Hand-over note: visit to a contract testing laboratory

They need a glass sample vial with a screw cap, 25 mL, to collect, carry and store liquids and powders. Their present stock leaks in transit.

**Use**
- It takes 25 mL with the neck still empty. The contents must be visible from all sides.
- It travels in trays of 72 cells, each 31 mm square, under a lid 82 mm above the tray floor. Technicians carry full trays, so a closed vial with 25 mL of water in it may weigh 55 g at most.
- Closed and empty, it must stand on a 10 degree slope.
- It is closed by hand or by a capping chuck, at 1.1 to 2.0 N m, and opened with wet gloves. It must not leak lying on its side.
- Nothing may drop out of the cap when it is turned over.

**Must mate with**
- The neck takes their other 24-400 closures: right-hand round thread, one start, 1.5 turns, pitch 3.175 mm, 23.7 mm over the thread and 21.5 mm at its root, starting 1.2 mm below the rim. The mouth is at least 13.11 mm.
- The cap (24.1 mm thread bore) also goes on their other 24-400 bottles, whose shoulders begin 9.8 to 10.6 mm below the rim. Our neck must fall in that range too.

**Environment**
- Samples contain water, ethanol and common laboratory solvents. Nothing that these attack may touch the sample.
- Steam at 121 °C for 20 minutes with the cap loose, and freezer storage down to -20 °C.
- No pressure or vacuum duty.

**Business**
- 1,000,000 a year.
- It is a cheap consumable and many are used once. They will not accept a saving that brings the leaks back.

How and where it is made is open.

**Design reasoning**

**1. What the brief loads and limits**

The tray sets the size, the carried weight sets the glass thickness, and the closing torque sets the forces.

I assume friction of 0.3 in the thread and 0.07 at a slippery seal. At 2.0 N m the clamp load is then 2000 / (0.51 + 0.3 × 11.4 + 0.07 × 9.9) = about 430 N. At an everyday 1.3 N m it is about 280 N. The helix angle is about 2.5 degrees, far below the friction angle, so the clamp load alone cannot unscrew the cap. Whether shaking in transit can is to be tested.

**2. A body that holds 25 mL under an 82 mm lid**

- A slim 24 mm tube with a 1.2 mm wall has 366 mm² inside, so 25 mL stands 68 mm deep. With the base, a 10.2 mm neck and 2.9 mm of cap above the rim it reaches about 83 mm with no shoulder at all. It loses.
- A 30 mm body leaves only 1 mm in the cell, which is awkward to load.
- I choose 27.5 mm across and 75.5 mm high. The bore is 25.1 mm (495 mm²), and the straight part holds 495 × 59.6 = 29.5 mL, or 29.4 mL after the heel and the raised base.
- The freezer sets this height: 25 mL of water freezes to about 27.3 mL. A body 4 mm shorter holds only 27.4 mL, so the ice would reach right up to the shoulder. Here it has 2.1 mL to spare.

**3. Tube or moulded bottle**

A moulded bottle would need a wall nearer 2 mm. Around the same bore that adds 71 mm² × 61 mm × 0.00223 g/mm³ = 9.7 g, which takes the filled vial to 58 g. Drawn tube gives an even 1.2 mm wall and a clear view, so the vial is made from tube.

The glass is borosilicate 3.3. It resists the samples and expands little in steam. A rotary flame lathe shapes the neck and closes the base, and annealing removes the stress this leaves. The process asks for a body of revolution, an even wall and rounded corners: 3 mm outside the heel and 1.8 mm inside.

The middle of the base is raised 0.5 mm, so the vial stands on a ring 21.5 mm across its outer edge instead of rocking on a bulge.

**4. A neck that others' caps fit**

The brief fixes the thread. I place the start of the flare 10.2 mm below the rim, in the middle of the allowed range. The bore is 18 mm, which clears the minimum mouth and leaves 1.75 mm of glass at the thread root.

The rim is fire-polished to 0.5 mm radii, leaving a flat land from 19 to 20.5 mm. At full torque it carries 430 N / 46.5 mm² = 9 MPa in compression, which glass bears easily.

Neck and cap threads are drawn as plain bands at a shared 24 mm. The made helices follow the 23.7 and 24.1 mm of the finish.

**5. Stopping the leak: a spring and a barrier**

- Bare rubber springs back, but some solvents swell it.
- A solid PTFE disc resists them all, but creeps under load and loses its grip.
- A plastic cap with a moulded sealing lip depends on the bore of a flame-formed neck, which varies.

So the liner is a laminate: 1 mm of EPDM rubber as the spring, faced with 0.13 mm of PTFE toward the sample. EPDM bears steam and stays elastic at -20 °C. The slippery face slides on the rim, so the liner is not twisted.

The intended squeeze is 0.2 mm at 1.3 N m, a fifth of the rubber. That is 360 × 0.2 / 3.175 = 23 degrees of turn.

**6. The liner is the only stop**

If the skirt reached a shoulder first, the seal would never load. The cap is 10 mm deep to its seat and the squeezed liner takes up 0.93 mm, so the mouth ends 9.07 mm below the rim. That is 1.1 mm short of this neck's flare and 0.7 mm short of the highest shoulder in the brief.

**7. A cap that keeps its grip**

Polypropylene is cheaper, but it creeps under a standing clamp load. Phenolic (bakelite) stays stiff and does not melt in steam. The cap is 28 mm across and 12 mm high, with a 2 mm roof and a skirt about 1.6 mm thick between the ribs.

It is pressed in a hot mould with an unscrewing core, then tumbled to remove flash. This sets three things:
- The liner's seat is 21.8 mm across, just inside the 21.9 mm thread crests, so a one-piece core screws out.
- The outside has 0.5 degrees of draft per side.
- The grip flutes open toward the top and stop at a plain 1 mm band at the mouth.

A retaining groove behind the thread could hold the liner, but it would trap the core. A 6 mm spot of steam-proof rubber cement holds it instead.

If the liner has relaxed until opening takes half the closing torque, a cap closed at 2.0 N m needs 1000 / 28 = 36 N at each side. On a smooth wet cap with friction of 0.3 that means a 120 N pinch. Hence 24 ribs standing 0.35 mm proud, in six groups of four between plain panels.

A 0.6 mm lead-in and a plain pilot to 2.4 mm deep set the cap square before the threads meet.

**Making, at a million a year**
- Vial: formed from drawn tube on the flame lathe, then annealed.
- Cap: phenolic, hot-pressed and tumbled.
- Liner: punched in one stroke from bought laminated strip, film side down, so the cutting rule enters from the rubber side.
- Bought in: glass tube, moulding compound, laminated strip, cement.

**Assembly**
1. Stand the vial upright.
2. Turn the cap mouth up and put the cement spot on the seat.
3. Push the liner in, rubber first. At 21.4 mm it passes the thread crests and lies flat.
4. Screw the lined cap on with a torque-limited chuck.

**Check against the brief**

| Target | Verdict |
|---|---|
| 25 mL, neck empty | Met: 29.4 mL below the shoulder |
| Visible contents | Met: clear glass all round |
| 31 mm cell, 82 mm lid | Met: 28 mm across, 78.4 mm high |
| 55 g filled | Met: 19.3 glass + 4.4 lined cap + 25 water = 49 g |
| 10 degree slope | Met: centre of mass about 45 mm up, tips near 13 degrees |
| 24-400 neck | Flare (10.2 mm, in 9.8 to 10.6 mm) and mouth (18 mm, at least 13.11 mm) met; the made thread is to be gauged at 23.7 mm |
| Cap on other bottles | To be tested: with the intended squeeze the shoulder clearance is 0.7 mm at 1.3 N m and about 0.6 mm at 2.0 N m, but a softer liner lets the cap lower; the made thread is to be gauged at 24.1 mm |
| 1.1 to 2.0 N m | To be tested: estimated peak 31 MPa in the seat's corner, against about 50 MPa |
| No leak on its side or in transit | To be tested, with the squeeze at both torque limits, and again after shaking with a relaxed liner |
| Wet gloves | To be tested, also straight after closing at 2.0 N m, when opening takes 430 × (0.3 × 11.4 + 0.07 × 9.9 - 0.51) = about 1550 N mm; if gloves slip, the ribs must stand further out |
| Sample contact | Met while sealed: glass and PTFE only; missed with the cap loose: a wet rim can bring sample to the liner's rubber edge |
| Nothing drops from the cap | To be tested after steam: it rests on the cement |
| 121 °C steam | Glass, cap and liner materials suit it: the lowest limits, of phenolic and EPDM, are near 150 °C; the cement is to be tested |
| -20 °C | To be tested: 25 mL of water freezes to about 27.3 mL, which stays 4 mm below the shoulder but may still crack the glass |
| 1,000,000 a year | To be tested: the processes suit the volume, but their output is unproved |
| Cheap consumable | Not costed: the price of a closed vial has to be worked out before release |

**Trade-offs and open points**
- The cap must be tightened only when cold. Closed hot, the vial can pull nearly a full vacuum: 0.1 MPa × 254 mm² = 25 N on the liner, which may tear it off its cement. This hazard stays open: the instructions for use must forbid hot closing, and the buyer must confirm that the laboratory can work that way.
- The cut edge of the liner is bare rubber, so solvent spilled over the rim can reach it. The buyer must say before release whether that is allowed; if not, the PTFE must wrap the edge too. The model doesn't have this wrap: how to form the film round the rubber, and at what cost, is still to be worked out.
- There is no vent and no pressure rating.

design.py (build123d, millimetres) builds the pieces and their assembly, and ends with product, the parts list, where each made piece names the folder of its shop programs. Its other words: bodies: what moves as one, the first standing still; joins: how the copies of a body hold; joints: a tree, each at 0 in the pose drawn; holds_by: the pair that keeps a setting, or hand, or load; stops: copies that meet at the end of a range; order: each copy with the way it comes from, and how far; show: about six seconds of the product at work; comes_out: pulls right out; yearly: how many are made in a year; spec: the ratings, loads, sizes and flows of such a product; fills: oil, gas, sand, potting or vacuum in a vessel, not drawn.

FILE: design.py
from math import radians, tan

from build123d import *


# Thread, GPI 24-400: the round helices of neck (23.7) and cap (24.1) are drawn plain, at one size
THREAD_D = 24
PITCH = 3.175  # 8 to the inch, one start, right hand
TURNS = 1.5  # of thread on the neck, all in mesh when the cap is tight
FLANK_H = 0.7  # root to crest along the axis

# Vial
BODY_D = 27.5
VIAL_H = 75.5  # 25 mL of water, frozen to 27.3 mL, stays below the shoulder
WALL = 1.2
HEEL_R = 3
DISH_H = 0.5  # the base is drawn in, so that the vial stands on a ring
DISH_TOP_D, DISH_D, DISH_R = 8, 18, 20
SHOULDER_ANGLE = 30
SHOULDER_R = 3.5
NECK_H = 10.2  # GPI 24-400, rim to where the neck flares into the shoulder
NECK_D = 21.5  # GPI 24-400, root of the thread
NECK_R = 1.2
BORE_D = 18
RIM_R = 0.5  # fire-polished
THREAD_DROP = 1.2  # GPI 24-400, rim to the root of the first flank
FLANK_R = 0.5  # at both ends of the thread

# Liner: one disc of laminate, rubber with a PTFE face toward the sample. The dent of the rim is not drawn
LINER_D = 21.4  # passes the crests of the cap's thread and lies on the flat of the seat
RUBBER_T, FACING_T = 1, 0.13
LINER_T = RUBBER_T + FACING_T
SQUEEZE = 0.2  # how far the rim sinks in at 1.3 N m

# Cap
CAP_D = 28
CAP_H = 12
ROOF_T = 2  # about 3 with the squeezed liner
SEAT_D = 21.8  # centres the liner; inside the crests of the thread (21.9), so that the core screws out
SEAT_H, SEAT_R = 0.8, 0.2
RUN_OUT_R = 1  # where the thread's groove ends under the seat
PILOT_D = 24.2  # plain bore that sets the cap square before the threads meet
LEAD_IN = 0.6  # chamfer in the mouth
DRAFT = 0.5
EDGE_R = 0.3
BAND_H = 1  # plain band at the mouth
GRIP_T = 0.35  # band, ribs and panels stand this far off the skirt
BEVEL_H, BEVEL_W = 0.7, 1  # ends the ribs and panels at the top
PANELS = 6
PANEL_W = 8
PANEL_R = 1.5
RIBS = 4  # between two panels
RIB_STEP = 6  # degrees
RIB_CIRCLE_D = 27
RIB_R = 0.55

# Heights in the closed vial
SEAT_DEPTH = CAP_H - ROOF_T
LINER_Z = VIAL_H - SQUEEZE
CAP_Z = LINER_Z + LINER_T - SEAT_DEPTH
THREAD_TOP = VIAL_H - THREAD_DROP - FLANK_H
THREAD_FOOT = THREAD_TOP - TURNS * PITCH

# Depths from the cap's mouth
PILOT_DEPTH = THREAD_FOOT - CAP_Z
THREAD_END = SEAT_DEPTH - SEAT_H

STANDING = (Align.CENTER, Align.CENTER, Align.MIN)


def half_section(corners):
    """A face in the XZ plane through corners (r, z), or (r, z, radius) where one is rounded."""
    with BuildSketch(Plane.XZ) as section:
        Polygon(*[corner[:2] for corner in corners], align=None)
        for r, z, *radius in corners:
            if radius:
                fillet(section.vertices().sort_by_distance((r, z, 0))[0], *radius)
    return section.sketch


def vial_profiles():
    """The corners of the outside and of the inside of the glass, from the middle of the base to the rim."""
    body, neck, crest, bore = BODY_D / 2, NECK_D / 2, THREAD_D / 2, BORE_D / 2
    slope, mitre = tan(radians(SHOULDER_ANGLE)), tan(radians(45 - SHOULDER_ANGLE / 2))
    root = VIAL_H - NECK_H - NECK_R * mitre
    knee = root - (body - neck) * slope
    inner_knee = knee - WALL * mitre
    outside = [
        (0, DISH_H), (DISH_TOP_D / 2, DISH_H, DISH_R), (DISH_D / 2, 0, DISH_R), (body, 0, HEEL_R),  # base
        (body, knee, SHOULDER_R), (neck, root, NECK_R),  # shoulder
        (neck, THREAD_FOOT - FLANK_H, FLANK_R), (crest, THREAD_FOOT, FLANK_R),  # GPI 24-400 thread
        (crest, THREAD_TOP, FLANK_R), (neck, THREAD_TOP + FLANK_H, FLANK_R),
        (neck, VIAL_H, RIM_R),  # sealing rim
    ]
    inside = [
        (0, DISH_H + WALL), (DISH_TOP_D / 2, DISH_H + WALL, DISH_R + WALL), (DISH_D / 2, WALL, DISH_R - WALL),
        (body - WALL, WALL, HEEL_R - WALL), (body - WALL, inner_knee, SHOULDER_R - WALL),
        (bore, inner_knee + (body - WALL - bore) * slope, NECK_R + WALL), (bore, VIAL_H, RIM_R),
    ]
    return outside, inside


def make_vial():
    outside, inside = vial_profiles()
    section = half_section(outside + inside[::-1])
    with BuildPart() as vial:
        revolve(section, Axis.Z)
    return vial.part


def make_cap():
    """Mouth on z = 0."""
    outer, skirt, thread = CAP_D / 2, CAP_D / 2 - GRIP_T, THREAD_D / 2
    lean = CAP_H * tan(radians(DRAFT))
    envelope = half_section([(0, 0), (outer, 0, EDGE_R), (outer - lean, CAP_H - BEVEL_H, EDGE_R), (outer - BEVEL_W, CAP_H), (0, CAP_H)])
    shell = half_section([(0, 0), (skirt, 0), (skirt - lean, CAP_H, EDGE_R), (0, CAP_H)])
    bore = half_section([
        (0, 0), (PILOT_D / 2 + LEAD_IN, 0), (PILOT_D / 2, LEAD_IN),  # mouth
        (thread, PILOT_DEPTH), (thread, THREAD_END - FLANK_H, RUN_OUT_R),  # GPI 24-400 thread
        (SEAT_D / 2, THREAD_END), (SEAT_D / 2, SEAT_DEPTH, SEAT_R), (0, SEAT_DEPTH),  # liner's seat
    ])

    with BuildPart() as panel:
        with BuildSketch(Plane.YZ.offset(thread)) as outline:
            Trapezoid(PANEL_W, CAP_H - EDGE_R, 90 - DRAFT, align=(Align.CENTER, Align.MIN))
            fillet(outline.vertices().group_by(Axis.Y)[-1], PANEL_R)
        extrude(amount=outer - thread + GRIP_T)

    with BuildPart() as cap:
        # Grip: a plain band, and on it the panels with a group of ribs between each two
        Cylinder(outer + GRIP_T, BAND_H, align=STANDING)
        with PolarLocations(0, PANELS, -90):
            add(panel.part)
        for k in range(RIBS):
            with PolarLocations(RIB_CIRCLE_D / 2, PANELS, (k - (RIBS - 1) / 2) * RIB_STEP):
                Cone(RIB_R, RIB_R - lean, CAP_H, align=STANDING, rotation=(0, 0, 180))
        revolve(envelope, Axis.Z, mode=Mode.INTERSECT)
        # Skirt and roof
        revolve(shell, Axis.Z)
        # Lead-in, pilot, thread and seat
        revolve(bore, Axis.Z, mode=Mode.SUBTRACT)
    return cap.part


def make_liner():
    """PTFE face on z = 0, rubber back toward the cap's roof."""
    with BuildPart() as liner:
        with BuildSketch():
            Circle(LINER_D / 2)
        extrude(amount=LINER_T)
    return liner.part


if __name__ == "__main__":
    assembly = Compound(children=[
        Location((0, 0, 0)) * make_vial(),  # Vial-1
        Location((0, 0, CAP_Z)) * make_cap(),  # Cap-1
        Location((0, 0, LINER_Z)) * make_liner(),  # Liner-1
    ])

NECK_THREAD = {"male": True, "d": THREAD_D, "pitch": PITCH, "from": [0, 0, THREAD_TOP], "to": [0, 0, THREAD_FOOT]}
CAP_THREAD = {"male": False, "d": THREAD_D, "pitch": PITCH, "from": [0, 0, PILOT_DEPTH], "to": [0, 0, THREAD_END]}

# The cap's way from tight, in degrees
SEATED = round(360 * SQUEEZE / PITCH)  # the liner leaves the rim
FREE = 360 * TURNS  # the thread lets go
CAP_LIFT = 10  # mm that the hand then raises the cap, to clear the rim
CLOSING = 1300  # N mm
OPENING = CLOSING / 2

ON_CAP = {"grip": "Cap-1", "at": [0, -CAP_D / 2, CAP_Z + CAP_H / 2], "hold": "Vial-1"}
ON_GLASS = {"grip": "Vial-1", "at": [0, -BODY_D / 2, VIAL_H / 2]}
# The liner's PTFE face slides on the rim; the thread's flanks carry the load back
RUBBING = [["Liner-1", "Vial-1"], ["Cap-1", "Vial-1"]]
WEIGHT, CAP_WEIGHT = 0.48, 0.04  # N: capped, with 25 mL of water; the lined cap alone

product = {
    "name": "Glass sample vial with screw cap, 25 mL",
    "yearly": 1000000,
    "pieces": {
        "Vial": {"folder": "vial", "material": "borosilicate glass 3.3", "finish": "clear", "threads": [NECK_THREAD]},
        "Cap": {"folder": "cap", "material": "bakelite", "finish": "black plastic", "threads": [CAP_THREAD]},
        "Liner": {"folder": "liner", "material": "rubber EPDM", "finish": "white PTFE"},
    },
    "bodies": {"vial": ["Vial-1"], "cap": ["Cap-1", "Liner-1"]},
    "joins": [["Liner-1", "Cap-1", "glue"]],  # a 6 mm spot of steam-proof rubber cement on the liner's dry back
    # The liner's rebound keeps the self-locking thread loaded; at FREE the cap lifts straight off
    "joints": [{"name": "cap", "type": "screw", "on": "vial", "moves": "cap", "at": [0, 0, VIAL_H], "axis": [0, 0, 1],
                "pitch": PITCH, "range": [0, FREE], "comes_out": True, "holds_by": ["Liner-1", "Vial-1"]}],
    "stops": [{"joint": "cap", "at": 0, "between": ["Liner-1", "Vial-1"]}],
    "order": [
        {"put": ["Vial-1"]},
        {"group": "lined cap", "steps": [{"put": ["Cap-1"]}, {"put": ["Liner-1"], "from": [0, 0, -1], "travel": 15}]},
        {"put": ["@lined cap"], "from": [0, 0, 1], "travel": 15},
    ],
    "show": [{"move": {"cap": FREE}, "seconds": 3}, {"move": {"cap": 0}, "seconds": 3}],
    "fills": [{"in": "Vial-1", "of": "water", "litres": 0.025}],  # the rated fill
    "spec": {
        "size": [CAP_D, CAP_D, CAP_Z + CAP_H],
        "grams": 49,  # filled
        "mates": [["Vial-1", "24-400 neck"], ["Cap-1", "24-400 cap"]],
        "wetted": ["Vial-1", "Liner-1"],  # the liner on its PTFE face only
        "meets": ["water", "ethanol", "solvents", "autoclave"],
        "range_c": [-20, 121],  # in steam with the cap loose; it has no pressure rating
        "loads": [{"joint": "cap", "newton_metres": 2}],
        "acts": [
            {"act": "lift", "mate": "bench", "from": 0, "to": 75, **ON_GLASS,
             "curve": [[0, 0], [1, WEIGHT], [75, WEIGHT]], "source": "worked"},
            {"act": "screw cap open", "joint": "cap", "from": 0, "to": FREE, **ON_CAP, "by": RUBBING,
             "curve": [[0, 0], [2, OPENING], [SEATED / 2, 250], [SEATED, 10], [FREE, 5]], "source": "worked"},
            {"act": "take cap away", "mate": "24-400 neck", "from": 0, "to": CAP_LIFT, **ON_CAP,
             "curve": [[0, 0], [1, CAP_WEIGHT], [CAP_LIFT, CAP_WEIGHT]], "source": "worked"},
            {"act": "screw cap close", "joint": "cap", "from": FREE, "to": 0, **ON_CAP, "by": RUBBING,
             "curve": [[FREE, 5], [SEATED, 10], [SEATED / 2, 500], [0, CLOSING]], "source": "closure torque guide: 1.1 to 2.0 N m on 24 mm caps"},
            {"act": "set down", "mate": "bench", "from": 75, "to": 0, **ON_GLASS,
             "curve": [[75, -WEIGHT], [1, -WEIGHT], [0, 0]], "source": "worked"},
        ],
    },
}
